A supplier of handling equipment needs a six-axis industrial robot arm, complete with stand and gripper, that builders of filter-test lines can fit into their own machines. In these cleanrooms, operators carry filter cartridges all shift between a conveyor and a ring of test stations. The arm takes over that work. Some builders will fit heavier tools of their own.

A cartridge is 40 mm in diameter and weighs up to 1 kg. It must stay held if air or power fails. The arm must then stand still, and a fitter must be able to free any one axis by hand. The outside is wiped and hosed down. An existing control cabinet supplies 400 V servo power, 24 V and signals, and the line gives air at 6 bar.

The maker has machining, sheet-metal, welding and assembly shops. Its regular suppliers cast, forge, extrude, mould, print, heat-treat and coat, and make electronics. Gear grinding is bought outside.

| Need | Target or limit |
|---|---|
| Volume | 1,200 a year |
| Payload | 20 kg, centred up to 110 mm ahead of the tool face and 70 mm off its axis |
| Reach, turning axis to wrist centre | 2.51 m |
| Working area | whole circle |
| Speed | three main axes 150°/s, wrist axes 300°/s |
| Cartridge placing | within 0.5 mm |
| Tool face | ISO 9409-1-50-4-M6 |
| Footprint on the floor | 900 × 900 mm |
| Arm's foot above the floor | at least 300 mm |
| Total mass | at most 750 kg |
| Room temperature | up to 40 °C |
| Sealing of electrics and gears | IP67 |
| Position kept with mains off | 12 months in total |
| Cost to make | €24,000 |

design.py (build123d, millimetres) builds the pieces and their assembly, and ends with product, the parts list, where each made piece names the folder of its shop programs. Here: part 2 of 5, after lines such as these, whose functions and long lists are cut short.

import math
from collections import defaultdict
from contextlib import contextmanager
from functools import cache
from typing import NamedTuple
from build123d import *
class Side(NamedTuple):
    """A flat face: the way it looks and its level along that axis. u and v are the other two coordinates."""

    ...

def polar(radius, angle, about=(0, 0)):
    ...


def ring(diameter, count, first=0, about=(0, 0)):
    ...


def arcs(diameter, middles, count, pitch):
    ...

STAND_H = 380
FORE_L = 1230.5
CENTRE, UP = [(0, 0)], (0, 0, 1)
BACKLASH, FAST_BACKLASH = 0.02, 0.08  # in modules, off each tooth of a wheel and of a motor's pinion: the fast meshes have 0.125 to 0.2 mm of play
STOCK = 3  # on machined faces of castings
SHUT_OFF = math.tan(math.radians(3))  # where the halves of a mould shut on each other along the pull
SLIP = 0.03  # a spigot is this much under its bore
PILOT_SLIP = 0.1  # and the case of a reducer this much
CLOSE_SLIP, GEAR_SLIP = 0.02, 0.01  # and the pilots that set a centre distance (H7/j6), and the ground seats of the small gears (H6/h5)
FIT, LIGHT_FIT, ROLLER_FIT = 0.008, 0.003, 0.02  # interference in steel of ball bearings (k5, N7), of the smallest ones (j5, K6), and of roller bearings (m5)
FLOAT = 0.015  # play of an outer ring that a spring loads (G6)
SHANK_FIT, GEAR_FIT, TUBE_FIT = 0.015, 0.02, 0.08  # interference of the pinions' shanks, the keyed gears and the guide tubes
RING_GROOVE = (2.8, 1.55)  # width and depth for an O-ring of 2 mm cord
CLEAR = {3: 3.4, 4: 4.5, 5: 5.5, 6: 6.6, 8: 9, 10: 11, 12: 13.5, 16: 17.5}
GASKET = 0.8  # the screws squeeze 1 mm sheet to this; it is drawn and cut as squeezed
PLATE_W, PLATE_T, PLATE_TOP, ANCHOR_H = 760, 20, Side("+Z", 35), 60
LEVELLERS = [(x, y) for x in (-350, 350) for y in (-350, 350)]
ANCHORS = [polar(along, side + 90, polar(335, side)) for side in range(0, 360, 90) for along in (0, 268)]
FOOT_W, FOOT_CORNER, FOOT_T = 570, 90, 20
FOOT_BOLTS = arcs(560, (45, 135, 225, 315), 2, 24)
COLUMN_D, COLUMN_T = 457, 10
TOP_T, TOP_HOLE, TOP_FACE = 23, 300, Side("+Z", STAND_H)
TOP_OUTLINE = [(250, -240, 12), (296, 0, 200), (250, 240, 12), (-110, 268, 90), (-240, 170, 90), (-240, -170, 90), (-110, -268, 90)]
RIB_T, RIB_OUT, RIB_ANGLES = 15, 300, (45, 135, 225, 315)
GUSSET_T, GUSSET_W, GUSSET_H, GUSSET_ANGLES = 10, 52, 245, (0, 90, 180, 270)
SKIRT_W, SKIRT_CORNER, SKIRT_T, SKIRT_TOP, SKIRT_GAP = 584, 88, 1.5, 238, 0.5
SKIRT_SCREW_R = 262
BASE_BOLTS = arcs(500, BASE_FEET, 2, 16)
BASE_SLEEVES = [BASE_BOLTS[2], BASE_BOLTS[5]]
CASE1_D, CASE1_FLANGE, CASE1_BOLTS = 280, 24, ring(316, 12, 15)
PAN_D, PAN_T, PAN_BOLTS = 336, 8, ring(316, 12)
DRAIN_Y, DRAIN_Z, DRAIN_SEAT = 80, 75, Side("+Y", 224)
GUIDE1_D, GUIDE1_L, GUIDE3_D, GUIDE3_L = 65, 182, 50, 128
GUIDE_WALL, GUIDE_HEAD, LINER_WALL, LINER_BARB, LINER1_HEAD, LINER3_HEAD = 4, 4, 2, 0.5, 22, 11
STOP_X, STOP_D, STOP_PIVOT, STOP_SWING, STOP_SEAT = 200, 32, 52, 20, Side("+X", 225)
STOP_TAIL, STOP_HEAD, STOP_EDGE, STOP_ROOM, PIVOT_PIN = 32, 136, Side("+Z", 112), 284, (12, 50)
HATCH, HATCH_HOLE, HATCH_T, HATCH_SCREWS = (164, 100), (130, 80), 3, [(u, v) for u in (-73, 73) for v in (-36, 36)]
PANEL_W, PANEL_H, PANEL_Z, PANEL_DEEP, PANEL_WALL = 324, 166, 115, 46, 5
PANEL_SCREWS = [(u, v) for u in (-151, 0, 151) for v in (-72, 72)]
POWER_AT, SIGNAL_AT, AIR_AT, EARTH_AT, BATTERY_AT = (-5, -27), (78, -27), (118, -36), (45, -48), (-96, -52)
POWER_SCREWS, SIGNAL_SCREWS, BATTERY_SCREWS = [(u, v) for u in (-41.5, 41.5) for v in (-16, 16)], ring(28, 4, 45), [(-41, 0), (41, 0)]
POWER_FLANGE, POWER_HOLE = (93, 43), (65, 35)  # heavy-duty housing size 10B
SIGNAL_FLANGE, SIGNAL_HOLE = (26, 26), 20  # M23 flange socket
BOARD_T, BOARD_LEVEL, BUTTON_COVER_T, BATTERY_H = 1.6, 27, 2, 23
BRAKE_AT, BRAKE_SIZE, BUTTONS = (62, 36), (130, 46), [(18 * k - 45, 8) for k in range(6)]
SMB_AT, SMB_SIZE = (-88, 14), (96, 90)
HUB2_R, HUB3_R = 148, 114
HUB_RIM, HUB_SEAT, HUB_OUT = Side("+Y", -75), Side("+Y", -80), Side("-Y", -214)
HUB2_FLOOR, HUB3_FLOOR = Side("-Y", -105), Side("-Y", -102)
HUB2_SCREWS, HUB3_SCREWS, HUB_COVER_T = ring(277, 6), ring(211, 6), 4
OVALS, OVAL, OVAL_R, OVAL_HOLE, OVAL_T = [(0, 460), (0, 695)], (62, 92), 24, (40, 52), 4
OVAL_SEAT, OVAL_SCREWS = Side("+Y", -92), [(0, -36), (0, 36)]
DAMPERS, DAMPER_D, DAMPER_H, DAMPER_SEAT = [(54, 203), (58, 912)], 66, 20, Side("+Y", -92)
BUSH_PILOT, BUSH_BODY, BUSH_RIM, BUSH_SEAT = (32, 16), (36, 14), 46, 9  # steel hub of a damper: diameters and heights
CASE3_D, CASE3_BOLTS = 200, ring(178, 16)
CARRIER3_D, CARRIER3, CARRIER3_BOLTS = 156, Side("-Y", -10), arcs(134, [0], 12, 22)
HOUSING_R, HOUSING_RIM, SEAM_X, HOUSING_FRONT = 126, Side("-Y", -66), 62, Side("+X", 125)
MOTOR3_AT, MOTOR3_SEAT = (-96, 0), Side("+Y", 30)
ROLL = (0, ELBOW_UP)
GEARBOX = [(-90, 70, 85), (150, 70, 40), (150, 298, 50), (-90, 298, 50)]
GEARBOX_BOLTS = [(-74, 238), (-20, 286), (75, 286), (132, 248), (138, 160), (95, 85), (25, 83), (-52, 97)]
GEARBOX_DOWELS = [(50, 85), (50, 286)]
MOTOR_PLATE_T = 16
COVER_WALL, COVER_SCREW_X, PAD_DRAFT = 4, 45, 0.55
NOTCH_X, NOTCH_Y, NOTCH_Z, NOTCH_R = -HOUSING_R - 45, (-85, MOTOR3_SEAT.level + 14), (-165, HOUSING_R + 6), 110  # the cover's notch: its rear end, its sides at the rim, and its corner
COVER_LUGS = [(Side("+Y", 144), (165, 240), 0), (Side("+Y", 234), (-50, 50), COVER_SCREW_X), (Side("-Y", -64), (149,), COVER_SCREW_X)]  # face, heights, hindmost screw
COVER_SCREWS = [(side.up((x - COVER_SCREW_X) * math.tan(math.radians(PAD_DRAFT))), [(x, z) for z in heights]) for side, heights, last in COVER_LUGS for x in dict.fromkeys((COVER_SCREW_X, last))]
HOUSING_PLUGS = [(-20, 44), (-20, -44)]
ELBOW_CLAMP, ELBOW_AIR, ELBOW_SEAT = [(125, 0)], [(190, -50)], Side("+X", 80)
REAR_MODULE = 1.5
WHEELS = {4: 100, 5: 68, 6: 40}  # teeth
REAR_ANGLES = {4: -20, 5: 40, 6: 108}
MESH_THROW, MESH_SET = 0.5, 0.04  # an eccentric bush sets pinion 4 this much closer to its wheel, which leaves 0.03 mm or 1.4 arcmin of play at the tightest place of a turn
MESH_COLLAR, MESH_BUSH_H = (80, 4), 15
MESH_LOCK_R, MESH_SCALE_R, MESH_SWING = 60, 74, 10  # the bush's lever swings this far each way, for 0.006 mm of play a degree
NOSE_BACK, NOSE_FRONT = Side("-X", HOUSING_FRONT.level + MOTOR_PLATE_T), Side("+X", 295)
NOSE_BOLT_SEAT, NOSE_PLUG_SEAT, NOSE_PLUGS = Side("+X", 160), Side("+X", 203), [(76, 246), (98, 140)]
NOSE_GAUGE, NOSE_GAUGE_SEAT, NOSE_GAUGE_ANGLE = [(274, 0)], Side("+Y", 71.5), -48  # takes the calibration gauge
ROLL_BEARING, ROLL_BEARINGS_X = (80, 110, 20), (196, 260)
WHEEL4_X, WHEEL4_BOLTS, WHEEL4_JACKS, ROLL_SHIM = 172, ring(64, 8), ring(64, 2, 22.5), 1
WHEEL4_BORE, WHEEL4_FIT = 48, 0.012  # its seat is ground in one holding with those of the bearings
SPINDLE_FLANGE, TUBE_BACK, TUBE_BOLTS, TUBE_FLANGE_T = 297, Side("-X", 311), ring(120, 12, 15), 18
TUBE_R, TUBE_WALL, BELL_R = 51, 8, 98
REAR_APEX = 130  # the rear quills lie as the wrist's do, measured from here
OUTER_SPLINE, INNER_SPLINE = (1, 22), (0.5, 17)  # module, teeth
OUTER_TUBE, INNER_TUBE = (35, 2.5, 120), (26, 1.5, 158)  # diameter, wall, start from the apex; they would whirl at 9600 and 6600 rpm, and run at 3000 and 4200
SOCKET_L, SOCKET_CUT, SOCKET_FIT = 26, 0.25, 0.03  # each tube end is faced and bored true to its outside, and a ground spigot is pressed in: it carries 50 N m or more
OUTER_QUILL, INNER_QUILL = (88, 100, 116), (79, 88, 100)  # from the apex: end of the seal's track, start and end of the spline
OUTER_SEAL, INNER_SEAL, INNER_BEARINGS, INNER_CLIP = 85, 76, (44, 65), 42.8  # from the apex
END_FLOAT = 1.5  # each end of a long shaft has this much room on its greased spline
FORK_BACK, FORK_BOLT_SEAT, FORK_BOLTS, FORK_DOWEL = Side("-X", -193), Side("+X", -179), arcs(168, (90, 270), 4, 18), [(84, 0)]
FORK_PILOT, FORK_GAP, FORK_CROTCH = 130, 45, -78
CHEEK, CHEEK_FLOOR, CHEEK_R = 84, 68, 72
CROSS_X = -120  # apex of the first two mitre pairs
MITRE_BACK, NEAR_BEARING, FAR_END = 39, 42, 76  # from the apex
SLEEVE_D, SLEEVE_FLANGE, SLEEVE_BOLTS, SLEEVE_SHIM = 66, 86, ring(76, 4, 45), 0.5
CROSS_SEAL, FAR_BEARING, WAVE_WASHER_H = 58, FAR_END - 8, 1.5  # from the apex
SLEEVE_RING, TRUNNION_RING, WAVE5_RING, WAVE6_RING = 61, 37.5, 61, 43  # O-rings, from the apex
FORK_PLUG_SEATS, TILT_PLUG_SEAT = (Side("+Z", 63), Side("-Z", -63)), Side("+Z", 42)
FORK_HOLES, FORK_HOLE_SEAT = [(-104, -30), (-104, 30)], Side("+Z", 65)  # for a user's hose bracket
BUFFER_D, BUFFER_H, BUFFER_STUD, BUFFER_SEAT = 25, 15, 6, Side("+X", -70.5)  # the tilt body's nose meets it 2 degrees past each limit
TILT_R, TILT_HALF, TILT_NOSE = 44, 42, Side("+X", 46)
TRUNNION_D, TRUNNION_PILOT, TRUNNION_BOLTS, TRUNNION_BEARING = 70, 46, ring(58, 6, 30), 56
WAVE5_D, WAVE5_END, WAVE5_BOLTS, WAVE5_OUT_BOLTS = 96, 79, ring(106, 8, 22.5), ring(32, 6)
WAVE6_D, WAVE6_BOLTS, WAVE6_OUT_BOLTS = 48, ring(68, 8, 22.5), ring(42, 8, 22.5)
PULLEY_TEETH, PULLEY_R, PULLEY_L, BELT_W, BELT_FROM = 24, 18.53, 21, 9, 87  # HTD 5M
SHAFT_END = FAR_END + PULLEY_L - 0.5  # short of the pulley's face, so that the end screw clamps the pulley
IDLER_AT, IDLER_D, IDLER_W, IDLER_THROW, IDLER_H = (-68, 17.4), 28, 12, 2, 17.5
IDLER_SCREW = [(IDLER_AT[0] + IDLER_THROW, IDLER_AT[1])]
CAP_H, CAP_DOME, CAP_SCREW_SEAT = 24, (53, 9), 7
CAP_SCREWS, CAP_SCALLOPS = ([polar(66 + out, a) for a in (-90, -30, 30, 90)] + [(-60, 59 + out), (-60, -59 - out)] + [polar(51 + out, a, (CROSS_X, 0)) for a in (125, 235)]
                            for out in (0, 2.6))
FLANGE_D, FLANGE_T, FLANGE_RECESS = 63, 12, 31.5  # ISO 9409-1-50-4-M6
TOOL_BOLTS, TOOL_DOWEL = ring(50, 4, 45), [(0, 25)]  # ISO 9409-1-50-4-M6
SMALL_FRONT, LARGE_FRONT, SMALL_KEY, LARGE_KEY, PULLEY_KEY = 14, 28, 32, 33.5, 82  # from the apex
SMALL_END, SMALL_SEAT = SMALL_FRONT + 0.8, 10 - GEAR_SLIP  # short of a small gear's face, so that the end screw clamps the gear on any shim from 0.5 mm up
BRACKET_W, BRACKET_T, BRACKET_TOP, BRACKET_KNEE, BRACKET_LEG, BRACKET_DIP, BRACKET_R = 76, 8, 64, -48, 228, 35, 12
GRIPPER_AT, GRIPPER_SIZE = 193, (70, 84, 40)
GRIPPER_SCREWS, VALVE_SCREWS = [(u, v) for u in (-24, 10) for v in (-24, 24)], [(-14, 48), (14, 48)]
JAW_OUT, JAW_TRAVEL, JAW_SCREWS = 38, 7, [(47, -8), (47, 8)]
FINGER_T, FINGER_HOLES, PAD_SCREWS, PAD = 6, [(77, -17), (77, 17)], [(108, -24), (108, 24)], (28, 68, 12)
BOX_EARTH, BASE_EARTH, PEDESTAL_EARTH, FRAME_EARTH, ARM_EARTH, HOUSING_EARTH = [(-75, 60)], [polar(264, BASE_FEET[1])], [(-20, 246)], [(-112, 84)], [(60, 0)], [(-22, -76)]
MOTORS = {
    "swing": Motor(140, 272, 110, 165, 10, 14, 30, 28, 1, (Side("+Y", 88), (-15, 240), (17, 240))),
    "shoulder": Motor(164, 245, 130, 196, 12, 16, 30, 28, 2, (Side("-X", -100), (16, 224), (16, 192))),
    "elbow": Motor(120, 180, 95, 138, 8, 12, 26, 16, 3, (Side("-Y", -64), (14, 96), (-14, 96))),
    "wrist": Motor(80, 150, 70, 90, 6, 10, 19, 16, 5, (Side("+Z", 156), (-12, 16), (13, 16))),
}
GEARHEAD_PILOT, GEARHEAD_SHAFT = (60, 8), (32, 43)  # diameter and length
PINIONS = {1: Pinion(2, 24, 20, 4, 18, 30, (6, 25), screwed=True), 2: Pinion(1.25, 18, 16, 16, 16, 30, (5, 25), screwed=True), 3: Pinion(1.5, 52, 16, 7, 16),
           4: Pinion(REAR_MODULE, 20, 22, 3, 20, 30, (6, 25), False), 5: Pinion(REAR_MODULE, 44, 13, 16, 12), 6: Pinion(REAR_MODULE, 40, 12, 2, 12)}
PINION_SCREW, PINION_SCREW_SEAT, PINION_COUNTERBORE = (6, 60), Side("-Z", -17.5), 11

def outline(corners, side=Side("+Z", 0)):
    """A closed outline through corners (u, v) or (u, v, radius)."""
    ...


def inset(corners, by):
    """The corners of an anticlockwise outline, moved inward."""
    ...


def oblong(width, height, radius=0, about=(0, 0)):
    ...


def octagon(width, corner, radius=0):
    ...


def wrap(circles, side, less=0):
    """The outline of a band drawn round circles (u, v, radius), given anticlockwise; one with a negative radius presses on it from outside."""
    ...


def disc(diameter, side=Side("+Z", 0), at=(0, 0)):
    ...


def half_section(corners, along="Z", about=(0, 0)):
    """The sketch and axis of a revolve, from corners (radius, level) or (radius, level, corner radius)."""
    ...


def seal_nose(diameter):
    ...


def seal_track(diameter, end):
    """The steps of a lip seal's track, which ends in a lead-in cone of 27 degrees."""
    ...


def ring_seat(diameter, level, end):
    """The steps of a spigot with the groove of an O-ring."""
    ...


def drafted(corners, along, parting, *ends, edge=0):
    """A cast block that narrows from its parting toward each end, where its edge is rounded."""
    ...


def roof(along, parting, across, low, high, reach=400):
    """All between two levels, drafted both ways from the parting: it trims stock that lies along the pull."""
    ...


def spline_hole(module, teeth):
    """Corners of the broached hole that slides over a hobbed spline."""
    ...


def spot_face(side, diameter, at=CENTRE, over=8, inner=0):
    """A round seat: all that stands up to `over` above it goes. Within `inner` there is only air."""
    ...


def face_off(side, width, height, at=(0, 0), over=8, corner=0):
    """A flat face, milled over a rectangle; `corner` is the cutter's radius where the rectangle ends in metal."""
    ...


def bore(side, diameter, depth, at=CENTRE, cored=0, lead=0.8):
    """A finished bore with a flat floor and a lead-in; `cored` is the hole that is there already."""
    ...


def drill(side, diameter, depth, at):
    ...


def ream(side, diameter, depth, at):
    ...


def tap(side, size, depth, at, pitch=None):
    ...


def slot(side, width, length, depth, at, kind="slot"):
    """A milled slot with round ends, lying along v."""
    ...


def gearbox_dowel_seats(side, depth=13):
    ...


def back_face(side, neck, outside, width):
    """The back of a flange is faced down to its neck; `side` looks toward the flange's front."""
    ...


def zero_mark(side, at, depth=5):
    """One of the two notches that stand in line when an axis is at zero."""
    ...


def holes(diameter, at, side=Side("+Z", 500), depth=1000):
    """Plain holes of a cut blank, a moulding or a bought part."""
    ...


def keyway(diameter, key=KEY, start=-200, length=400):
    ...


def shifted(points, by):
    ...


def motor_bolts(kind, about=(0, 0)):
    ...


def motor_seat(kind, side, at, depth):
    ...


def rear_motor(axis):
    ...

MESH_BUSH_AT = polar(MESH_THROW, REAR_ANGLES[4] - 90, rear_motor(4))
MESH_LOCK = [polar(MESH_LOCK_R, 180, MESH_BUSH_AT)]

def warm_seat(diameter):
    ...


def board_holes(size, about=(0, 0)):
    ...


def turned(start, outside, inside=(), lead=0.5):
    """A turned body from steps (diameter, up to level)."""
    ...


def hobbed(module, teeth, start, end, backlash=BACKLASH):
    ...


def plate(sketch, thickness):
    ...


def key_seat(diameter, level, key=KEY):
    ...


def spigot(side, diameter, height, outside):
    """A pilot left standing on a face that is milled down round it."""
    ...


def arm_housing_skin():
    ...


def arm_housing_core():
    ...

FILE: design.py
def make_arm_housing():
    with BuildPart() as housing:
        add(arm_housing_skin())
        add(arm_housing_core(), mode=Mode.SUBTRACT)
        spot_face(HOUSING_RIM, 256, over=18, inner=200)
        bore(HOUSING_RIM, 230, 16, cored=202)
        bore(HOUSING_RIM.up(-16), CASE3_D + 10, 33, cored=146, lead=0)  # clears the case
        bore(CARRIER3.up(7), CARRIER3_D, 7, cored=112)
        bore(CARRIER3, 118.5, 20, lead=0.5)
        bore(CARRIER3.up(-20), 65, 9)
        bore(CARRIER3.up(-29), 54, 18, lead=0)
        tap(CARRIER3, 10, 23, CARRIER3_BOLTS)
        face_off(MOTOR3_SEAT, 180, 270, (-88, 0), over=7, corner=10)
        motor_seat("elbow", MOTOR3_SEAT, MOTOR3_AT, 16)
        bore(MOTOR3_SEAT.up(-4), 86, 36, [MOTOR3_AT], lead=0)
        tap(MOTOR3_SEAT, 10, 23, HOUSING_PLUGS, 1)
        tap(MOTOR3_SEAT, 5, 11, HOUSING_EARTH)
        for side, places in COVER_SCREWS:
            for x, z in places:
                start, end = x - 27, SEAM_X if x == COVER_SCREW_X else COVER_SCREW_X - 10
                face_off(side, end - start, 38, ((start + end) / 2, z), over=4, corner=10)
            tap(side, 6, 16, places)
        face_off(HOUSING_FRONT, 250, 240, (30, 184), over=4)
        tap(HOUSING_FRONT, 8, 23, GEARBOX_BOLTS)
        gearbox_dowel_seats(HOUSING_FRONT)
        spot_face(ELBOW_SEAT, 26, ELBOW_CLAMP + ELBOW_AIR, over=5)
        drill(ELBOW_SEAT, CLEAR[6], 19, ELBOW_CLAMP)
        tap(ELBOW_SEAT, 12, 20, ELBOW_AIR, 1)
        zero_mark(HOUSING_RIM, (0, -HOUSING_R - 1))
    return housing.part


def gear_room(side, less):
    """The outline round the rear wheels and pinions."""
    return wrap([(*ROLL, 80), (*rear_motor(4), 31), (*rear_motor(5), 39), (*rear_motor(6), 36)], side, less)


@cache
def gear_case_skin():
    back, front = NOSE_BACK.level - STOCK, NOSE_FRONT.level + STOCK
    with BuildPart() as skin:
        add(drafted(GEARBOX, "X", back, 162, edge=7))
        add(drafted(lambda side, less: gear_room(side, less - 7), "X", 150, 206, edge=12))
        revolve(*half_section([(0, 150), (88.5, 150), (86, 222, 20), (76, 240, 40), (67, front, 3), (0, front)], "X", ROLL))
        # lug that the damper of axis 3 meets
        add(drafted([(-91, 45, 5), (-67, 45, 5), (-42, 110, 5), (-74, 140, 5)], "X", back, 216, edge=2))
    return skin.part


@cache
def gear_case_core():
    with BuildPart() as core:
        add(drafted(lambda side, less: gear_room(side, less - 2), "X", NOSE_BACK.level - STOCK, 105, 196, edge=2))
        revolve(*half_section([(0, 190), (49, 190), (49, 222), (73, 222, 4), (65, 240, 20), (62, 253, 4), (49, 253), (49, NOSE_FRONT.level + STOCK), (47, 330), (0, 330)], "X", ROLL))
    return core.part


def make_gear_case():
    """Of iron, which grows with heat as the spindle and the bearings do, so that their preload stays."""
    _, outer, wide = ROLL_BEARING
    with BuildPart() as case:
        add(gear_case_skin())
        add(gear_case_core(), mode=Mode.SUBTRACT)
        face_off(NOSE_BACK, 250, 262, (30, 172), over=4)
        bore(Side("-X", ROLL_BEARINGS_X[0]), outer - ROLLER_FIT, wide, [ROLL], cored=96)
        gearbox_dowel_seats(NOSE_BACK)
        drill(NOSE_BACK, CLEAR[8], 26, GEARBOX_BOLTS)
        spot_face(NOSE_FRONT, 140, [ROLL], over=4, inner=94)
        bore(NOSE_FRONT, 115, 13, [ROLL], cored=96)
        bore(NOSE_FRONT.up(-13), outer - ROLLER_FIT, NOSE_FRONT.level - 13 - ROLL_BEARINGS_X[1], [ROLL], cored=96)
        spot_face(NOSE_BOLT_SEAT, 16, GEARBOX_BOLTS, over=66)
        spot_face(NOSE_PLUG_SEAT, 16, NOSE_PLUGS, over=4)
        tap(NOSE_PLUG_SEAT, 10, 10, NOSE_PLUGS, 1)
        zero_mark(NOSE_FRONT, polar(70, 90, ROLL))
        with Locations(Pos(0, *ROLL) * Rot(NOSE_GAUGE_ANGLE, 0, 0)):
            tap(NOSE_GAUGE_SEAT, 8, 7, NOSE_GAUGE)
    return case.part


# top, right side, left side, crease, bulge and bottom of the elbow cover: at its rim, where its dome begins, and at its crown
COVER_RIM, COVER_EAVES, COVER_CROWN = (298, -68.3, 148.3, 110, 238.3, -108), (292, -65, 144, 82, 232, -95), (262, -24, 100, 50, 142, 0)
COVER_DOME = [(-95, 0), (-130, 0.035), (-160, 0.125), (-183, 0.31), (-199, 0.6), (-208, 1)]
COVER_ROWS = [(SEAM_X - 1, *COVER_RIM)] + [(x, *(a + share * (b - a) for a, b in zip(COVER_EAVES, COVER_CROWN))) for x, share in COVER_DOME]


def cover_body(less, past=0):
    sections = []
    for k, (x, top, right, left, crease, bulge, bottom) in enumerate(COVER_ROWS):
        blunt = min(1, (bulge - left) / 85)
        corners = [(right, bottom - 6, 14), (bulge, bottom, 34 * blunt), (bulge, crease, 30 * blunt), (left, crease + 16 * blunt, 10), (left, top, 50), (right, top, 44)]
        closing = max(0, k - 2) / 4
        sections.append(outline(inset(corners, less * (1 - 0.45 * closing ** 2)), Side("+X", x + less * closing ** 2 + past * (k == 0))).outer_wire())
    return Solid.make_loft(sections[:2], ruled=True) + Solid.make_loft(sections[1:])


def cover_pads(level, height):
    """Flats for the cover's screws, which run out at its rim."""
    pads = []
    for side, heights, last in COVER_LUGS:
        for z in heights:
            flat = outline([(last - 16, z - 15, 5), (SEAM_X - 1, z - 16), (SEAM_X - 1, z + 16), (last - 16, z + 15, 5)], side.up(level))
            pads.append(Solid.extrude(flat, side.normal * -height).rotate(Axis(side.up(level).point(COVER_SCREW_X, z), UP), side.sign * PAD_DRAFT))
    return pads


def cover_notch():
    """The room that the drum of axis 3 takes in the cover; it widens all round toward the rim."""
    (right, left), (bottom, top), lean = NOTCH_Y, NOTCH_Z, (SEAM_X - NOTCH_X) * SHUT_OFF
    elevation = outline([(NOTCH_X, bottom + lean), (SEAM_X, bottom), (SEAM_X, top), (NOTCH_X, top - lean, NOTCH_R)], Side("+Y", right))
    plan = outline([(NOTCH_X, right + lean), (SEAM_X, right), (SEAM_X, left), (NOTCH_X, left - lean)], Side("+Z", bottom))
    return Solid.extrude(elevation, Vector(0, left - right, 0)) & Solid.extrude(plan, Vector(0, 0, top - bottom))


def cover_hollow():
    return cover_body(COVER_WALL, 1) + [cover_notch(), *cover_pads(0.08, 3)]


@cache
def elbow_cover_skin():
    with BuildPart() as skin:
        add([cover_body(0), *cover_pads(COVER_WALL + 1, 3)])
        add(cover_hollow(), mode=Mode.SUBTRACT)
    return skin.part


def make_elbow_cover():
    with BuildPart() as cover:
        add(elbow_cover_skin())
        for side, places in COVER_SCREWS:
            drill(side.up(COVER_WALL + 1), CLEAR[6], 6, places)
    return cover.part


TUBE_FRONT = Side("+X", FORE_L + FORK_BACK.level)


@cache
def forearm_tube_skin():
    back, front = TUBE_BACK.level - STOCK, TUBE_FRONT.level + 4 + STOCK
    with BuildPart() as skin:
        revolve(*half_section([(0, back - 4), (67, back, 2), (67, 333, 4), (TUBE_R + 2, 342, 12), (TUBE_R, 420), (TUBE_R, 900, 120), (60, 945, 60), (80, 985, 12),
                               (BELL_R - 2, 996, 12), (BELL_R, front - 1, 2), (0, front + 5)], "X"))
    return skin.part


@cache
def forearm_tube_core():
    inner = TUBE_R - TUBE_WALL
    with BuildPart() as core:
        revolve(*half_section([(0, 236), (inner, 240), (inner, 902, 120), (52, 949, 60), (70, 990, 10), (70, 1016, 8), (54, 1026, 4), (54, 1120), (0, 1125)], "X"))
    return core.part


def make_forearm_tube():
    with BuildPart() as tube:
        add(forearm_tube_skin())
        add(forearm_tube_core(), mode=Mode.SUBTRACT)
        spot_face(TUBE_BACK, 140, over=6, inner=84)
        bore(TUBE_BACK, 96, 6, cored=84)
        back_face(TUBE_BACK.up(-TUBE_FLANGE_T), 2 * TUBE_R + 5, 136, 16)
        drill(TUBE_BACK, CLEAR[6], TUBE_FLANGE_T + 0.5, TUBE_BOLTS)
        spot_face(TUBE_FRONT.up(4), 202, over=6, inner=104)
        spigot(TUBE_FRONT, FORK_PILOT - PILOT_SLIP, 4, 202)
        tap(TUBE_FRONT, 8, 19, FORK_BOLTS)
        ream(TUBE_FRONT, 6, 9, FORK_DOWEL)
    return tube.part


def cheek(side, less=0):
    return wrap([(0, 0, CHEEK_R), (CROSS_X, 0, 57)], side, less)


@cache
def wrist_fork_skin():
    back = FORK_BACK.level - STOCK
    with BuildPart() as skin:
        loft([wrap([(0, 0, CHEEK_R + more), (-164, 36 + more, 20), (-164, -36 - more, 20)], Side("+Y", y)) for y, more in ((-92, 0), (-50, 4), (0, 6), (50, 4), (92, 0))])
        add(roof("Z", 0, "Y", -CHEEK - 4, CHEEK + 4), mode=Mode.INTERSECT)
        # the gap between the cheeks widens from the parting
        loft([outline(oblong(220 + 2 * more, 2 * (FORK_GAP + more), 8, (FORK_CROTCH + 110, 0)), Side("+Z", z)) for z, more in ((-90, 3), (0, 0), (90, 3))], ruled=True, mode=Mode.SUBTRACT)
        add(drafted(oblong(16, BUFFER_D + 5, 3, (FORK_CROTCH + 2, 0)), "Z", 0, -15, 15))  # carries the buffer of axis 5
        revolve(*half_section([(0, back - 5), (BELL_R, back - 5), (BELL_R - 1, -178, 4), (0, -170)], "X"))
        add(roof("Z", 0, "X", back - 1, 200), mode=Mode.INTERSECT)
    return skin.part


@cache
def wrist_fork_core():
    with BuildPart() as core:
        for way in "+-":
            side = Side(way + "Y", 0)
            extrude(cheek(side.up(CHEEK_FLOOR + STOCK), 12), 45, dir=side.normal)
        add(roof("Z", 0, "Y", -112, 112), mode=Mode.INTERSECT)
        extrude(disc(SLEEVE_D - 6, Side("+Y", 0), (CROSS_X, 0)), 80, both=True)
        for way in "+-":
            extrude(disc(78, Side(way + "Y", 0).up(FORK_GAP - 4)), 40, dir=Side(way + "Y", 0).normal)
        revolve(*half_section([(0, -238), (28, -235), (28, CROSS_X), (0, CROSS_X)], "X"))
        extrude(outline(oblong(72, 78, 10, (CROSS_X - 2, 0)), Side("+Y", 0)), 41, both=True)
    return core.part


def make_wrist_fork():
    cross = (CROSS_X, 0)
    right, left, rear = Side("-Y", -CHEEK_FLOOR), Side("+Y", CHEEK_FLOOR), Side("-X", CROSS_X - CHEEK_FLOOR)
    with BuildPart() as fork:
        add(wrist_fork_skin())
        add(wrist_fork_core(), mode=Mode.SUBTRACT)
        spot_face(FORK_BACK, 202, over=7, inner=54)
        bore(FORK_BACK, FORK_PILOT, rear.level - FORK_BACK.level, cored=54)
        bore(rear, SLEEVE_D, 34, cored=54)
        tap(rear, 4, 10, SLEEVE_BOLTS)
        drill(FORK_BACK, CLEAR[8], 17, FORK_BOLTS)
        ream(FORK_BACK, 6, 8, FORK_DOWEL)
        for floor in (right, left):
            rim = floor.up(CHEEK - CHEEK_FLOOR)
            face_off(rim, 270, 180, (-43, 0), over=15, corner=10)
            spot_face(floor, 88, [cross], over=4, inner=58)
            spot_face(floor, 118, over=4, inner=76)
            bore(floor, SLEEVE_D, 28, [cross], cored=58)
            tap(floor, 4, 10, shifted(SLEEVE_BOLTS, cross))
            tap(rim, 4, 10, CAP_SCREWS)
            idler = [(u, -floor.sign * v) for u, v in IDLER_SCREW]
            spot_face(floor, 24, idler, over=4)
            tap(floor, 4, 13, idler)
        bore(right, WAVE5_D, 24, cored=76)
        tap(right, 5, 11.5, WAVE5_BOLTS)
        bore(left, warm_seat(90), CHEEK_FLOOR - TRUNNION_BEARING, cored=76)
        bore(Side("+Y", TRUNNION_BEARING), 85, 12, cored=76, lead=0.5)
        for way in "+-":
            face_off(Side(way + "Z", 0).up(67), 22, 130, (FORK_BOLT_SEAT.level + 11, 0), over=32, corner=10)
        for seat in FORK_PLUG_SEATS:
            spot_face(seat, 16, [cross], over=6)
            tap(seat, 10, 26, [cross], 1)
        spot_face(FORK_HOLE_SEAT, 16, FORK_HOLES, over=6)
        tap(FORK_HOLE_SEAT, 8, 12, FORK_HOLES)
        zero_mark(Side("+Z", CHEEK_R + 6), (0, -FORK_GAP - 6))
        face_off(Side("+Z", -16), 22, 56, (BUFFER_SEAT.level + 11, 0), over=32, corner=10)
        tap(BUFFER_SEAT, 6, BUFFER_STUD + 1.5, CENTRE)
    return fork.part


def cap_body(less, below):
    """The wrist cover, from `below` its joint face; it is domed round the tilt axis."""
    top, (radius, rise) = CAP_H - less * 0.4, CAP_DOME
    ball = (radius ** 2 + rise ** 2) / (2 * rise)
    dome = Solid.make_sphere(ball, Plane((0, 0, top + rise - ball)), angle1=math.degrees(math.asin((ball - rise - 0.2) / ball)))
    return drafted(lambda side, more: cheek(side, less + more), "Z", -below, top, edge=17 - less) + dome


@cache
def wrist_cover_skin():
    with BuildPart() as skin:
        add(cap_body(0, 2))
        add(cap_body(11, 3), mode=Mode.SUBTRACT)
    return skin.part


@cache
def make_wrist_cover():
    seat = Side("+Z", CAP_SCREW_SEAT)
    with BuildPart() as cover:
        add(wrist_cover_skin())
        face_off(Side("-Z", 0), 256, 150, (-52, 0), over=3)
        spot_face(seat, 13, CAP_SCALLOPS, over=CAP_H - CAP_SCREW_SEAT)
        drill(seat, CLEAR[4], 8, CAP_SCREWS)
    return cover.part


@cache
def tilt_body_skin():
    end = TILT_HALF + 2
    with BuildPart() as skin:
        revolve(*half_section([(0, -end - 3), (TILT_R - 2, -end, 4), (TILT_R + 3, 0, 200), (TILT_R - 2, end, 4), (0, end + 3)], "Y"))
        revolve(*half_section([(0, 0), (41, 0), (40, TILT_NOSE.level + 2, 2), (0, TILT_NOSE.level + 5)], "X"))
    return skin.part


@cache
def tilt_body_core():
    with BuildPart() as core:
        revolve(*half_section([(0, -27), (31, -27, 4), (31, 27, 4), (20, 27), (20, 80), (0, 82)], "Y"))
        revolve(*half_section([(0, 0), (19, 0), (19, 80), (0, 82)], "X"))
    return core.part


def make_tilt_body():
    left, right = Side("+Y", TILT_HALF), Side("-Y", -TILT_HALF)
    with BuildPart() as body:
        add(tilt_body_skin())
        add(tilt_body_core(), mode=Mode.SUBTRACT)
        spot_face(left, 96, over=6)
        bore(left, TRUNNION_PILOT, 72)
        tap(left, 4, 10, TRUNNION_BOLTS)
        spot_face(right, 96, over=6)
        bore(right, 20, 4, lead=0.5)
        drill(right, CLEAR[6], 13, WAVE5_OUT_BOLTS)
        spot_face(TILT_NOSE, 86, over=6)
        bore(TILT_NOSE, WAVE6_D, 31, cored=36)
        tap(TILT_NOSE, 4, 10.5, WAVE6_BOLTS)
        spot_face(TILT_PLUG_SEAT, 16, over=6)
        tap(TILT_PLUG_SEAT, 10, 13.5, CENTRE, 1)
        zero_mark(right, (0, TILT_R + 1))
        zero_mark(TILT_NOSE, (0, 43))
    return body.part


@cache
def connector_cover_skin():
    inner = PANEL_DEEP - PANEL_WALL
    posts = board_holes(SMB_SIZE, SMB_AT) + board_holes(BRAKE_SIZE, BRAKE_AT) + shifted(BATTERY_SCREWS, BATTERY_AT) + [EARTH_AT]
    with BuildPart() as skin:
        add(drafted(oblong(PANEL_W, PANEL_H, 12), "Z", -2, PANEL_DEEP + 2, edge=6))
        add(drafted(oblong(PANEL_W - 14, PANEL_H - 14, 8), "Z", -3, inner, edge=3), mode=Mode.SUBTRACT)
        for at in PANEL_SCREWS:
            revolve(*half_section([(0, -2), (7, -2), (8.5, inner + 1), (0, inner + 1)], "Z", at))
        for at in posts:
            revolve(*half_section([(0, BOARD_LEVEL - 2), (4 + 2 * (at == EARTH_AT), BOARD_LEVEL - 2), (5 + 2 * (at == EARTH_AT), inner + 1), (0, inner + 1)], "Z", at))
        for at, radius in [(at, 4.5) for at in shifted(POWER_SCREWS, POWER_AT)] + [(SIGNAL_AT, 18.5)]:  # the sockets' screws end blind in these
            revolve(*half_section([(0, inner - 7), (radius, inner - 7), (radius + 0.5, inner + 1), (0, inner + 1)], "Z", at))
    return skin.part


def make_connector_cover():
    face, post = Side("+Z", PANEL_DEEP), Side("-Z", BOARD_LEVEL)
    posts = board_holes(SMB_SIZE, SMB_AT) + board_holes(BRAKE_SIZE, BRAKE_AT) + shifted(BATTERY_SCREWS, BATTERY_AT)
    with BuildPart() as cover:
        add(connector_cover_skin())
        face_off(Side("-Z", 0), PANEL_W + 4, PANEL_H + 4, over=2.5)
        spot_face(post, 14, posts + [EARTH_AT], over=2.5)
        tap(post, 3, 8, posts)
        tap(post, 5, 11, [EARTH_AT])
        face_off(face, PANEL_W + 4, PANEL_H + 4, over=2.5)
        face_off(face.up(-6), *POWER_HOLE, POWER_AT, over=6, corner=4)
        bore(face, SIGNAL_HOLE, 13, [SIGNAL_AT], lead=0)
        tap(face, 3, 8, shifted(POWER_SCREWS, POWER_AT) + shifted(SIGNAL_SCREWS, SIGNAL_AT))
        tap(face, 3, 6, board_holes(BRAKE_SIZE, BRAKE_AT))
        tap(face, 12, 8, [AIR_AT], 1)
        drill(face, 12, 6, shifted(BUTTONS, BRAKE_AT))
        drill(face, CLEAR[6], PANEL_DEEP + 1, PANEL_SCREWS)
    return cover.part


# ================================================================ pedestal
def make_floor_plate():
    top = Side("+Z", PLATE_T)
    with BuildPart() as piece:
        plate(oblong(PLATE_W, PLATE_W, 12), PLATE_T)
        holes(20, ANCHORS)
        tap(top, 20, PLATE_T + 5, LEVELLERS)
        tap(top, 16, PLATE_T + 4, FOOT_BOLTS)
    return piece.part


def make_pedestal_foot():
    with BuildPart() as piece:
        plate(octagon(FOOT_W, FOOT_CORNER, 10), FOOT_T)
        holes(COLUMN_D - 60, CENTRE)
        holes(18, FOOT_BOLTS)
    return piece.part


COLUMN_FOOT = PLATE_TOP.level + FOOT_T
RIB_H = SKIRT_TOP - SKIRT_T - COLUMN_FOOT


def make_pedestal_column():
    with BuildPart() as piece:
        plate(disc(COLUMN_D), STAND_H - TOP_T - COLUMN_FOOT)
        holes(COLUMN_D - 2 * COLUMN_T, CENTRE)
    return piece.part


@cache
def make_pedestal_rib():
    with BuildPart() as piece:
        plate([(COLUMN_D / 2, 12), (COLUMN_D / 2 + 12, 0), (RIB_OUT + 20, 0), (RIB_OUT - 15, RIB_H), (COLUMN_D / 2, RIB_H)], RIB_T)
        tap(Side("+Y", RIB_H), 6, 13, [(SKIRT_SCREW_R, RIB_T / 2)])
    return piece.part


@cache
def make_pedestal_gusset():
    with BuildPart() as piece:
        plate(shifted([(0, 12), (12, 0), (GUSSET_W, 0), (10, GUSSET_H), (0, GUSSET_H)], (COLUMN_D / 2, 0)), GUSSET_T)
    return piece.part


def make_pedestal_top():
    top = Side("+Z", TOP_T)
    with BuildPart() as piece:
        plate(TOP_OUTLINE, TOP_T)
        holes(TOP_HOLE, CENTRE)
        bore(top, 25, 6, BASE_SLEEVES)
        tap(top, 16, TOP_T + 4, BASE_BOLTS)
        tap(top, 5, 11, PEDESTAL_EARTH)
    return piece.part


def skirt_line(less, radius):
    """Half of the skirt's octagon, from seam to seam."""
    corners = [(*corner[:2], radius) for corner in inset(octagon(SKIRT_W, SKIRT_CORNER), less)]
    return [(SKIRT_GAP, corners[-1][1]), corners[-1], *corners[:3], (SKIRT_GAP, corners[2][1])]


SKIRT_H, SKIRT_R = SKIRT_TOP - SKIRT_T - PLATE_TOP.level - 2, 2


@cache
def make_skirt_wall():
    with BuildPart() as piece:
        plate(skirt_line(0, SKIRT_R + SKIRT_T) + skirt_line(SKIRT_T, SKIRT_R)[::-1], SKIRT_H)
    return piece.part


@cache
def make_skirt_lid():
    with BuildPart() as piece:
        plate(skirt_line(0, SKIRT_R + SKIRT_T), SKIRT_T)
        holes(COLUMN_D + 4, CENTRE)
        slit = outline(oblong(COLUMN_D + 56, GUSSET_T + 12))
        extrude([slit, slit.rotate(Axis.Z, 90)], SKIRT_T, dir=UP, mode=Mode.SUBTRACT)
        holes(CLEAR[6], [polar(SKIRT_SCREW_R, angle) for angle in (RIB_ANGLES[0], RIB_ANGLES[-1])])
    return piece.part


@cache
def make_guide_sleeve():
    with BuildPart() as piece:
        turned(0, [(25 - SLIP, 14)], [(CLEAR[16], 14)], lead=0.8)
    return piece.part


# ================================================================ plates, covers and gaskets
def make_oil_pan():
    under = Side("+Z", PAN_T)
    with BuildPart() as piece:
        plate(disc(PAN_D), PAN_T)
        holes(7, PAN_BOLTS)
        bore(under, GUIDE1_D + 1, PAN_T + 0.5)
        tap(under, 10, PAN_T + 2, [(0, -DRAIN_Y)], 1)
    return piece.part


def ring_gasket(outer, inner, bolts, size):
    with BuildPart() as piece:
        plate(disc(outer), GASKET)
        holes(inner, CENTRE)
        holes(CLEAR[size], bolts)
    return piece.part


def make_pan_gasket():
    return ring_gasket(PAN_D, CASE1_D + 4, PAN_BOLTS, 6)


def make_shoulder_gasket():
    return ring_gasket(2 * HUB2_R - 6, 2 * HUB2_R - 32, HUB2_SCREWS, 5)


def make_elbow_gasket():
    return ring_gasket(2 * HUB3_R - 4, 2 * HUB3_R - 32, HUB3_SCREWS, 5)


def make_panel_gasket():
    with BuildPart() as piece:
        plate(oblong(PANEL_W, PANEL_H, 12), GASKET)
        extrude(outline(oblong(PANEL_W - 40, PANEL_H - 40, 12)), GASKET, dir=UP, mode=Mode.SUBTRACT)
        holes(CLEAR[6], PANEL_SCREWS)
    return piece.part


@cache
def make_wrist_gasket():
    with BuildPart() as piece:
        plate(cheek(Side("+Z", 0)), GASKET)
        extrude(cheek(Side("+Z", 0), 12), GASKET, dir=UP, mode=Mode.SUBTRACT)
        holes(CLEAR[4], CAP_SCREWS)
    return piece.part


def flat_gasket(size, window, bolts, radius=3, screw=3):
    with BuildPart() as piece:
        plate(oblong(*size, radius), GASKET)
        if window:
            extrude(window, GASKET, dir=UP, mode=Mode.SUBTRACT)
        holes(CLEAR[screw], bolts)
    return piece.part


@cache
def make_oval_gasket():
    return flat_gasket(OVAL, outline(oblong(*OVAL_HOLE, 16)), OVAL_SCREWS, OVAL_R, 5)


def make_power_gasket():
    return flat_gasket(POWER_FLANGE, outline(oblong(*POWER_HOLE, 4)), POWER_SCREWS)


def make_signal_gasket():
    return flat_gasket(SIGNAL_FLANGE, disc(SIGNAL_HOLE), SIGNAL_SCREWS)


def make_button_gasket():
    """An unbroken membrane: the buttons are pressed through it."""
    return flat_gasket(BRAKE_SIZE, None, board_holes(BRAKE_SIZE))


def make_button_cover():
    """The buttons that release the brakes lie sunk in it: a fingertip works them, a knock does not."""
    with BuildPart() as piece:
        plate(oblong(*BRAKE_SIZE, 3), BUTTON_COVER_T)
        holes(CLEAR[3], board_holes(BRAKE_SIZE))
        holes(13, BUTTONS)
    return piece.part


@cache
def make_shoulder_cover():
    """One of two halves, which close round the harness with sealant between them."""
    with BuildPart() as piece:
        plate(disc(2 * HUB2_R - 6), HUB_COVER_T)
        holes(CLEAR[5], HUB2_SCREWS)
        holes(40.5, CENTRE)  # M40 cable gland
        split(bisect_by=Plane.YZ.offset(0.15))
    return piece.part


def make_hand_hole_cover():
    with BuildPart() as piece:
        plate(oblong(*HATCH, 10), HATCH_T)
        holes(CLEAR[5], HATCH_SCREWS)
    return piece.part


def make_hub_cover():
    with BuildPart() as piece:
        plate(disc(2 * HUB3_R - 4), HUB_COVER_T)
        holes(CLEAR[5], HUB3_SCREWS)
    return piece.part


@cache
def make_oval_cover():
    with BuildPart() as piece:
        plate(oblong(*OVAL, OVAL_R), OVAL_T)
        holes(CLEAR[5], OVAL_SCREWS)
        holes(CLEAR[6], CENTRE)
    return piece.part


@cache
def make_damper():
    radius, hub, rim, step = DAMPER_D / 2, BUSH_BODY[0] / 2 - 0.3, BUSH_RIM / 2, BUSH_BODY[1]
    with BuildPart() as piece:
        revolve(*half_section([(hub, 0), (radius, 0), (radius - 0.5, DAMPER_H, 4), (rim + 0.5, DAMPER_H, 2), (rim + 0.2, step), (hub + 0.2, step)]))
    return piece.part

@cache
def make_damper_bush():
    """The rubber takes an overrun at setting-up speed. At full speed this soft hub is crushed as well, for 1.5 kJ at under 200 kN, and both are renewed."""
    (pilot, deep), top = BUSH_PILOT, DAMPER_H - 1
    with BuildPart() as piece:
        turned(0.5 - deep, [(pilot - PILOT_SLIP, 0), BUSH_BODY, (BUSH_RIM, top)], [(CLEAR[10], BUSH_SEAT), (18, top)])
    return piece.part


def make_motor_plate():
    back, front, seat, (collar, deep) = Side("-Z", 0), Side("+Z", MOTOR_PLATE_T), MOTORS["wrist"].pilot, MESH_COLLAR
    with BuildPart() as piece:
        plate(GEARBOX, MOTOR_PLATE_T)
        bore(back, seat, MOTOR_PLATE_T + 0.5, [rear_motor(5), rear_motor(6), MESH_BUSH_AT])
        # the mesh bush lies sunk with its collar, O-ring and lever; the lever has a lock screw and a scale
        bore(back, collar + 0.6, deep, [MESH_BUSH_AT], cored=seat - 2, lead=0)
        bore(back.up(-deep), seat + 2 * RING_GROOVE[1], RING_GROOVE[0], [MESH_BUSH_AT], cored=seat - 2, lead=0)
        face_off(back.up(-deep), 35, 66, polar(54, 180, MESH_BUSH_AT), over=deep, corner=10)
        tap(back.up(-deep), 4, 8.2, MESH_LOCK)
        drill(back, 1.5, 0.5, shifted(arcs(2 * MESH_SCALE_R, [180], MESH_SWING + 1, 2), MESH_BUSH_AT))
        tap(back, 6, 11.5, [at for axis in WHEELS for at in motor_bolts("wrist", rear_motor(axis))])
        drill(back, CLEAR[8], MOTOR_PLATE_T + 0.5, GEARBOX_BOLTS)
        ream(back, 8, MOTOR_PLATE_T + 0.5, GEARBOX_DOWELS)
        bore(front, 20, 6, [ROLL], lead=0)
    return piece.part


# ================================================================ turned pieces
def make_stop_pin():
    """The frame's lug tips it over until it lies on the end of its slot, so that axis 1 has its whole turn.

    An overrun bends it over that edge at 100 kN: 30 degrees of bend take the 2.5 kJ of the loaded arm at full speed, and it is then renewed."""
    with BuildPart() as piece:
        turned(-STOP_TAIL, [(STOP_D, STOP_HEAD)], lead=1)
        drill(Side("+X", STOP_D / 2), PIVOT_PIN[0] + 0.2, STOP_D + 1, CENTRE)
    return piece.part


def guide_tube(diameter, seat, length):
    with BuildPart() as piece:
        turned(-GUIDE_HEAD, [(diameter + 7, 0), (diameter + 1 + TUBE_FIT, seat), *seal_track(diameter, length)], [(diameter - 2 * GUIDE_WALL, length)], lead=0.8)
    return piece.part


def make_base_guide_tube():
    return guide_tube(GUIDE1_D, PAN_T, GUIDE1_L)


def make_elbow_guide_tube():
    return guide_tube(GUIDE3_D, HUB_SEAT.level - HUB3_FLOOR.level, GUIDE3_L)


def liner_bore(diameter, length, head):
    """Corners (radius, level) of a liner's bore, which widens from its waist to both mouths."""
    clear, start, wide = diameter / 2 - GUIDE_WALL - LINER_WALL, -GUIDE_HEAD - 4, (diameter - seal_nose(diameter)) / 2 - LINER_WALL
    return [(clear, start), (clear - 0.01 * (length / 2 - start), length / 2), (clear, length), (wide - 0.7, length + 4), (wide, length + head)]


def liner(diameter, length, head):
    """Keeps the harness off the steel of a guide tube, and off the edge of the casting beyond it. Its slit tip snaps behind the tube's head."""
    seat, inside, catch = diameter / 2 - GUIDE_WALL, liner_bore(diameter, length, head), -GUIDE_HEAD - 0.2
    start, end, rim = inside[0][1], inside[-1][1], inside[-1][0] + LINER_WALL
    with BuildPart() as piece:
        revolve(*half_section([(seat - 0.5, start), (seat + LINER_BARB, catch), (seat - 0.1, catch), (seat - 0.1, length), (rim, length), (rim, end), *inside[::-1]]))
        extrude(outline(oblong(4, 50, 2, (0, start)), Side("+X", 0)), diameter, both=True, mode=Mode.SUBTRACT)
    return piece.part


def make_base_liner():
    return liner(GUIDE1_D, GUIDE1_L, LINER1_HEAD)


def make_elbow_liner():
    return liner(GUIDE3_D, GUIDE3_L, LINER3_HEAD)


def make_mesh_bush():
    """Its lever stands out beside the gearhead, and is worked from behind with the gears in mesh and the gearhead's screws eased."""
    (collar, thick), seat, front, tip = MESH_COLLAR, MOTORS["wrist"].pilot, Side("+Z", MESH_BUSH_H), MESH_SCALE_R - 3.5
    lever = [(-30, 8), (-49, 8, 3), (-53, 17, 4), (-66, 17, 4), (-67.5, 3, 3)]
    with BuildPart() as piece:
        plate(disc(collar), MESH_BUSH_H)
        plate([*lever, (-tip, 0), *((x, -y, *rest) for x, y, *rest in lever[::-1])], MESH_BUSH_H)
        face_off(Side("+Z", thick), 48, 60, (-60, 0), over=MESH_BUSH_H - thick, corner=10)
        spigot(Side("+Z", thick), seat - CLOSE_SLIP, MESH_BUSH_H - thick, collar + 18)
        bore(front, GEARHEAD_PILOT[0], MESH_BUSH_H + 0.5, [polar(MESH_THROW, REAR_ANGLES[4] + 90)])
        slot(Side("+Z", thick), 5.5, 2 * MESH_LOCK_R * math.sin(math.radians(MESH_SWING)) + 4.5, thick + 0.5, (0.5 - MESH_LOCK_R, 0))
        drill(Side("+Z", thick), 5, thick + 0.5, [(-50, 0)])  # takes the tip of a setting rod
    return piece.part


@cache
def make_sleeve_shim():
    """Cut from foils in steps of 0.02 mm; the one is taken that gives the mitre pair its backlash."""
    with BuildPart() as piece:
        plate(disc(SLEEVE_FLANGE), SLEEVE_SHIM)
        holes(SLEEVE_D + 0.5, CENTRE)
        holes(CLEAR[4], SLEEVE_BOLTS)
    return piece.part


PIN_AT = 6  # of a pinion's cross pin, from the end of the motor's shaft


def pinion(axis):
    """The shoulder at z = 0 stops on the motor's shaft; the shank is shrunk into it, or slides in and is clamped by a centre screw."""
    (module, teeth, width, neck, shank, length, key, fast, screwed), seat = PINIONS[axis], PINIONS[axis].seat
    inside = [(PINION_COUNTERBORE, PINION_SCREW_SEAT.level), (CLEAR[PINION_SCREW[0]], length)] if screwed else ()
    with BuildPart() as piece:
        turned(-neck - width, [(module * (teeth + 2), -neck), (shank + 3, 0), (seat, length)], inside, lead=0.4)
        hobbed(module, teeth, -neck - width, -neck, FAST_BACKLASH if fast else BACKLASH)
        if key:
            key_seat(seat, length / 2, key)
        else:
            drill(Side("+X", shank / 2 + SLIP), 4, shank + 1, [(0, PIN_AT)])
    return piece.part


def make_pinion_1():
    return pinion(1)


def make_pinion_2():
    return pinion(2)


def make_pinion_3():
    return pinion(3)


def make_pinion_4():
    return pinion(4)


def make_pinion_5():
    return pinion(5)


def make_pinion_6():
    return pinion(6)


def make_roll_wheel():
    wide = ROLL_BEARINGS_X[0] - ROLL_SHIM - WHEEL4_X
    with BuildPart() as piece:
        turned(0, [(REAR_MODULE * (WHEELS[4] + 2), wide - 4), (90, wide)], [(WHEEL4_BORE, wide)], lead=0.6)
        hobbed(REAR_MODULE, WHEELS[4], 0, wide - 4)
        bore(Side("-Z", 0), 11, 6.5, WHEEL4_BOLTS, lead=0)
        drill(Side("-Z", 0), CLEAR[6], wide + 0.5, WHEEL4_BOLTS)
        tap(Side("-Z", 0), 6, wide + 2, WHEEL4_JACKS)  # two screws force it off again
    return piece.part


def make_outer_wheel():
    with BuildPart() as piece:
        turned(LARGE_FRONT, [(REAR_MODULE * (WHEELS[5] + 2), MITRE_BACK)], [(25, MITRE_BACK)])
        hobbed(REAR_MODULE, WHEELS[5], LARGE_FRONT, MITRE_BACK)
        keyway(25)
    return piece.part


def make_inner_wheel():
    with BuildPart() as piece:
        turned(SMALL_FRONT, [(REAR_MODULE * (WHEELS[6] + 2), SMALL_FRONT + 10), (17, MITRE_BACK - 1)], [(10, MITRE_BACK - 1)], lead=0.4)
        hobbed(REAR_MODULE, WHEELS[6], SMALL_FRONT, SMALL_FRONT + 10)
        keyway(10)
    return piece.part


def make_spindle():
    """z is the forearm's x."""
    shoulder, end = ROLL_BEARINGS_X[0] - ROLL_SHIM, TUBE_BACK.level + 5
    with BuildPart() as piece:
        turned(WHEEL4_X, [(WHEEL4_BORE + WHEEL4_FIT, shoulder), (ROLL_BEARING[0] + ROLLER_FIT, ROLL_BEARINGS_X[1] + ROLL_BEARING[2]), (90, SPINDLE_FLANGE), (134, TUBE_BACK.level), (96 - SLIP, end)],
               [(37 - LIGHT_FIT, REAR_APEX + NEAR_BEARING + 7), (33, REAR_APEX + FAR_END - 7), (37 - FIT, REAR_APEX + OUTER_SEAL - 7), (40, REAR_APEX + OUTER_SEAL + 1), (60, end)], lead=0.6)
        tap(Side("-Z", shoulder), 6, 15, WHEEL4_BOLTS)
        tap(Side("+Z", TUBE_BACK.level), 6, 16.5, TUBE_BOLTS)
        zero_mark(Side("+Z", TUBE_BACK.level), (0, 70), 14.5)
    return piece.part


@cache
def make_outer_quill():
    (module, teeth), (track, start, end), seat = OUTER_SPLINE, OUTER_QUILL, 19 - LIGHT_FIT
    with BuildPart() as piece:
        # the bore is relieved under the gear, so that its press fit does not reach the inner bearings
        turned(LARGE_FRONT, [(25 + GEAR_FIT, MITRE_BACK), (28.5, NEAR_BEARING), (25 + LIGHT_FIT, FAR_END), (23.9, FAR_END + 1.3), *seal_track(25 - SLIP, track), (20, start), (module * (teeth + 2), end)],
               [(19.4, MITRE_BACK + 0.5), (19.4, seat, MITRE_BACK + 1.3), (seat, INNER_CLIP), (20, INNER_CLIP + 1.1), (seat, INNER_BEARINGS[1] + 5), (14.5, INNER_SEAL - 4),
                (16, INNER_SEAL + 1), (16, 16.4, INNER_SEAL + 2), (16.4, end)], lead=0.3)
        hobbed(module, teeth, start, end)
        key_seat(25 + GEAR_FIT, LARGE_KEY)
    return piece.part


@cache
def make_inner_quill():
    (module, teeth), (track, start, end), (near, far) = INNER_SPLINE, INNER_QUILL, INNER_BEARINGS
    with BuildPart() as piece:
        turned(SMALL_END, [(SMALL_SEAT, near), (10 + LIGHT_FIT, near + 5), (12.5, far), (10 + LIGHT_FIT, far + 5), *seal_track(10 - SLIP, track), (7, start), (module * (teeth + 2), end)], lead=0.3)
        hobbed(module, teeth, start, end)
        tap(Side("-Z", SMALL_END), 4, 9.7, CENTRE)
        key_seat(10, SMALL_KEY)
    return piece.part


def tube_socket(tube):
    return tube[0] - 2 * (tube[1] - SOCKET_CUT)


@cache
def make_outer_spline_sleeve():
    """A puller takes it by its groove, and the inner shaft then comes out."""
    (diameter, _, start), (track, _, end) = OUTER_TUBE, OUTER_QUILL
    with BuildPart() as piece:
        turned(track + END_FLOAT, [(diameter, start - 12), (diameter - 5, start - 7), (diameter, start), (tube_socket(OUTER_TUBE) + SOCKET_FIT, start + SOCKET_L)],
               [(20.4, end + 2), (25, start + SOCKET_L)], lead=0.6)
        extrude(outline(spline_hole(*OUTER_SPLINE)), 150, dir=UP, mode=Mode.SUBTRACT)
    return piece.part


@cache
def make_inner_spline_sleeve():
    (diameter, _, start), (track, _, end) = INNER_TUBE, INNER_QUILL
    back = Side("+Z", start + SOCKET_L)
    with BuildPart() as piece:
        turned(track + END_FLOAT, [(14, OUTER_TUBE[2] + 2), (20, start - 8), (diameter, start), (tube_socket(INNER_TUBE) + SOCKET_FIT, back.level)], [(7.5, back.level)], lead=0.3)
        drill(back, 10.5, back.level - end - 3, CENTRE)
        extrude(outline(spline_hole(*INNER_SPLINE)), 150, dir=UP, mode=Mode.SUBTRACT)
    return piece.part


def shaft_tube(tube):
    (diameter, wall, start), socket = tube, tube_socket(tube)
    length = FORE_L + CROSS_X - REAR_APEX - 2 * start
    with BuildPart() as piece:
        turned(0, [(diameter, length)], [(socket, SOCKET_L + 1), (diameter - 2 * wall, length - SOCKET_L - 1), (socket, length)], lead=0.3)
    return piece.part


def make_outer_shaft():
    return shaft_tube(OUTER_TUBE)


def make_inner_shaft():
    return shaft_tube(INNER_TUBE)


def cartridge_bore(seat):
    """From the gear's side: the bearing that takes the thrust, in oil; the lip seal; the wave washer and the floating bearing."""
    return [(seat, NEAR_BEARING + 7), (28, CROSS_SEAL), (22, FAR_BEARING - WAVE_WASHER_H), (28 + FLOAT, FAR_END)]


def bearing_sleeve(inside, *boss):
    with BuildPart() as piece:
        turned(NEAR_BEARING - 1, [*ring_seat(SLEEVE_D, SLEEVE_RING, CHEEK_FLOOR + SLEEVE_SHIM), (SLEEVE_FLANGE, FAR_END), *boss], inside, lead=0.4)
        drill(Side("+Z", FAR_END), CLEAR[4], 9, SLEEVE_BOLTS)
    return piece.part


def make_input_sleeve():
    return bearing_sleeve([(warm_seat(37), NEAR_BEARING + 7), (33, FAR_END - 7), (warm_seat(37), OUTER_SEAL - 7), (40, OUTER_SEAL + 1)], (54, OUTER_SEAL + 1))


@cache
def make_cross_sleeve():
    return bearing_sleeve(cartridge_bore(warm_seat(30)))


def make_trunnion():
    journal, less = TRUNNION_D + FIT, seal_nose(TRUNNION_D)
    with BuildPart() as piece:
        turned(TILT_HALF - 9, [*ring_seat(TRUNNION_PILOT, TRUNNION_RING, TILT_HALF), (journal - less, journal, TILT_HALF + less), (journal, TRUNNION_BEARING + 10), (75, FAR_END - 2), (40, FAR_END)],
               cartridge_bore(30 - FIT), lead=0.4)
        drill(Side("+Z", FAR_END - 2), CLEAR[4], 33, TRUNNION_BOLTS)
    return piece.part


def pulley_shaft(front, seat, collar, key):
    turned(front, [(seat, MITRE_BACK), *collar, (20, NEAR_BEARING), (17 + FIT, NEAR_BEARING + 7), *seal_track(17 - SLIP, FAR_BEARING), (12 + FIT, FAR_END - 0.5), (12 - SLIP, SHAFT_END)], lead=0.3)
    tap(Side("+Z", SHAFT_END), 5, 9.5, CENTRE)
    key_seat(seat, key)
    key_seat(12, PULLEY_KEY)


@cache
def make_small_cross_shaft():
    with BuildPart() as piece:
        pulley_shaft(SMALL_END, SMALL_SEAT, [], SMALL_KEY)
        tap(Side("-Z", SMALL_END), 4, 9.7, CENTRE)
    return piece.part


def make_large_cross_shaft():
    with BuildPart() as piece:
        pulley_shaft(LARGE_FRONT, 25 + GEAR_FIT, [(27.5, NEAR_BEARING - 1)], LARGE_KEY)
    return piece.part


PULLEY_RIM, PULLEY_WASHER_T = 10, 2
GROOVE = [(PULLEY_R, 1.68, 0.5), (PULLEY_R - 2.1, 1.46, 1.5)]  # ISO 13050 H5M: radius, half width and rounding at its mouth and at its floor


def pulley_teeth():
    return outline([(*polar(r, k * 360 / PULLEY_TEETH + way * math.degrees(half / r)), rounding)
                    for k in range(PULLEY_TEETH) for way in (-1, 1) for r, half, rounding in GROOVE[::-way]], Side("+Z", PULLEY_RIM))


@cache
def make_pulley():
    """Its hub clamps the bearing's inner ring, and the step behind it shields the seal from the belt's dust."""
    with BuildPart() as piece:
        turned(0, [(15.5, 0.3), (26, PULLEY_RIM - 1.5), (42, PULLEY_RIM), (2 * PULLEY_R + 0.3, PULLEY_L)], [(12, PULLEY_L)], lead=0.3)
        extrude(disc(44, Side("+Z", PULLEY_RIM)) - pulley_teeth(), PULLEY_L, dir=UP, mode=Mode.SUBTRACT)
        keyway(12)
    return piece.part


@cache
def make_idler_post():
    """Swung about its off-centre screw, it takes up 1.2 mm of belt either way."""
    top = IDLER_H + IDLER_W
    with BuildPart() as piece:
        turned(0, [(16, IDLER_H), (12 + FIT, top)], lead=0.3)
        drill(Side("+Z", top), CLEAR[4], top + 0.5, [(IDLER_THROW, 0)])
    return piece.part


@cache
def make_pulley_washer():
    with BuildPart() as piece:
        plate(disc(42), PULLEY_WASHER_T)
        holes(CLEAR[5], CENTRE)
    return piece.part


def make_tool_flange():  # ISO 9409-1-50-4-M6
    face = Side("+Z", FLANGE_T)
    with BuildPart() as piece:
        turned(0, [(FLANGE_D, FLANGE_T)], [(20, FLANGE_T - 6), (FLANGE_RECESS, FLANGE_T)])
        bore(face, 7.6, 5, WAVE6_OUT_BOLTS, lead=0)
        drill(face, CLEAR[4], FLANGE_T + 0.5, WAVE6_OUT_BOLTS)
        tap(face, 6, FLANGE_T + 2, TOOL_BOLTS)
        ream(face, 6, 7, TOOL_DOWEL)
        zero_mark(face, (0, FLANGE_D / 2 + 3.5), 3)
    return piece.part


# ================================================================ gripper and boards
def make_centring_ring():
    with BuildPart() as piece:
        turned(-6, [(FLANGE_RECESS - SLIP, 0), (25 - SLIP, BRACKET_T - 1)], [(16, BRACKET_T - 1)])
    return piece.part


LEG = Pos(0, 0, BRACKET_KNEE) * Rot(0, BRACKET_DIP, 0)  # the underside of the bracket's leg, from the tool face


def make_gripper_bracket():
    tip = [LEG * Pos(BRACKET_LEG, 0, z) for z in (0, BRACKET_T)]
    knee = BRACKET_KNEE + BRACKET_T * math.tan(math.radians(90 - BRACKET_DIP) / 2)
    pad = Side("+X", BRACKET_T)
    with BuildPart() as piece:
        extrude(outline([(0, BRACKET_TOP), (0, BRACKET_KNEE, BRACKET_R + BRACKET_T), *((p.position.X, p.position.Z) for p in tip), (BRACKET_T, knee, BRACKET_R), (BRACKET_T, BRACKET_TOP)],
                        Side("+Y", 0)), BRACKET_W / 2, both=True)
        holes(CLEAR[6], TOOL_BOLTS + VALVE_SCREWS, pad, BRACKET_T)
        with Locations(*[LEG * Pos(GRIPPER_AT + u, v, BRACKET_T / 2) for u, v in GRIPPER_SCREWS]):
            Cylinder(CLEAR[6] / 2, 2 * BRACKET_T, mode=Mode.SUBTRACT)
        ream(pad, 25, BRACKET_T + 2, CENTRE)
        ream(pad, 6, BRACKET_T + 2, TOOL_DOWEL)
    return piece.part


@cache
def make_finger():
    with BuildPart() as piece:
        plate([(38, -17, 4), (52, -17, 6), (60, -37, 8), (125, -37, 5), (125, 37, 5), (60, 37, 8), (52, 17, 6), (38, 17, 4)], FINGER_T)
        holes(20, FINGER_HOLES)
        holes(CLEAR[5], JAW_SCREWS + PAD_SCREWS)
    return piece.part


PAD_SECTION = [(-PAD[0] / 2, 0), (PAD[0] / 2, 0), (PAD[0] / 2, PAD[2] + 3), (0, PAD[2]), (-PAD[0] / 2, PAD[2] + 3)]  # a vee for the cartridge


@cache
def make_finger_pad():
    with BuildPart() as piece:
        extrude(outline(PAD_SECTION, Side("+Y", 0)), PAD[1] / 2, both=True)
        tap(Side("-Z", 0), 5, PAD[2] + 3, [(0, v) for _, v in PAD_SCREWS])
    return piece.part


def bare_board(size):
    with BuildPart() as piece:
        plate(oblong(*size), BOARD_T)
        holes(3.2, board_holes(size))
    return piece.part


def make_measurement_board():
    return bare_board(SMB_SIZE)


def make_brake_release_board():
    return bare_board(BRAKE_SIZE)


# ================================================================ bought parts
def hexagon(across, level=0):
    return outline(ring(across / math.cos(math.pi / 6), 6), Side("+Z", level))


def block(width, height, start, end, about=(0, 0), radius=0, mode=Mode.ADD):
    extrude(outline(oblong(width, height, radius, about), Side("+Z", start)), end - start, dir=UP, mode=mode)
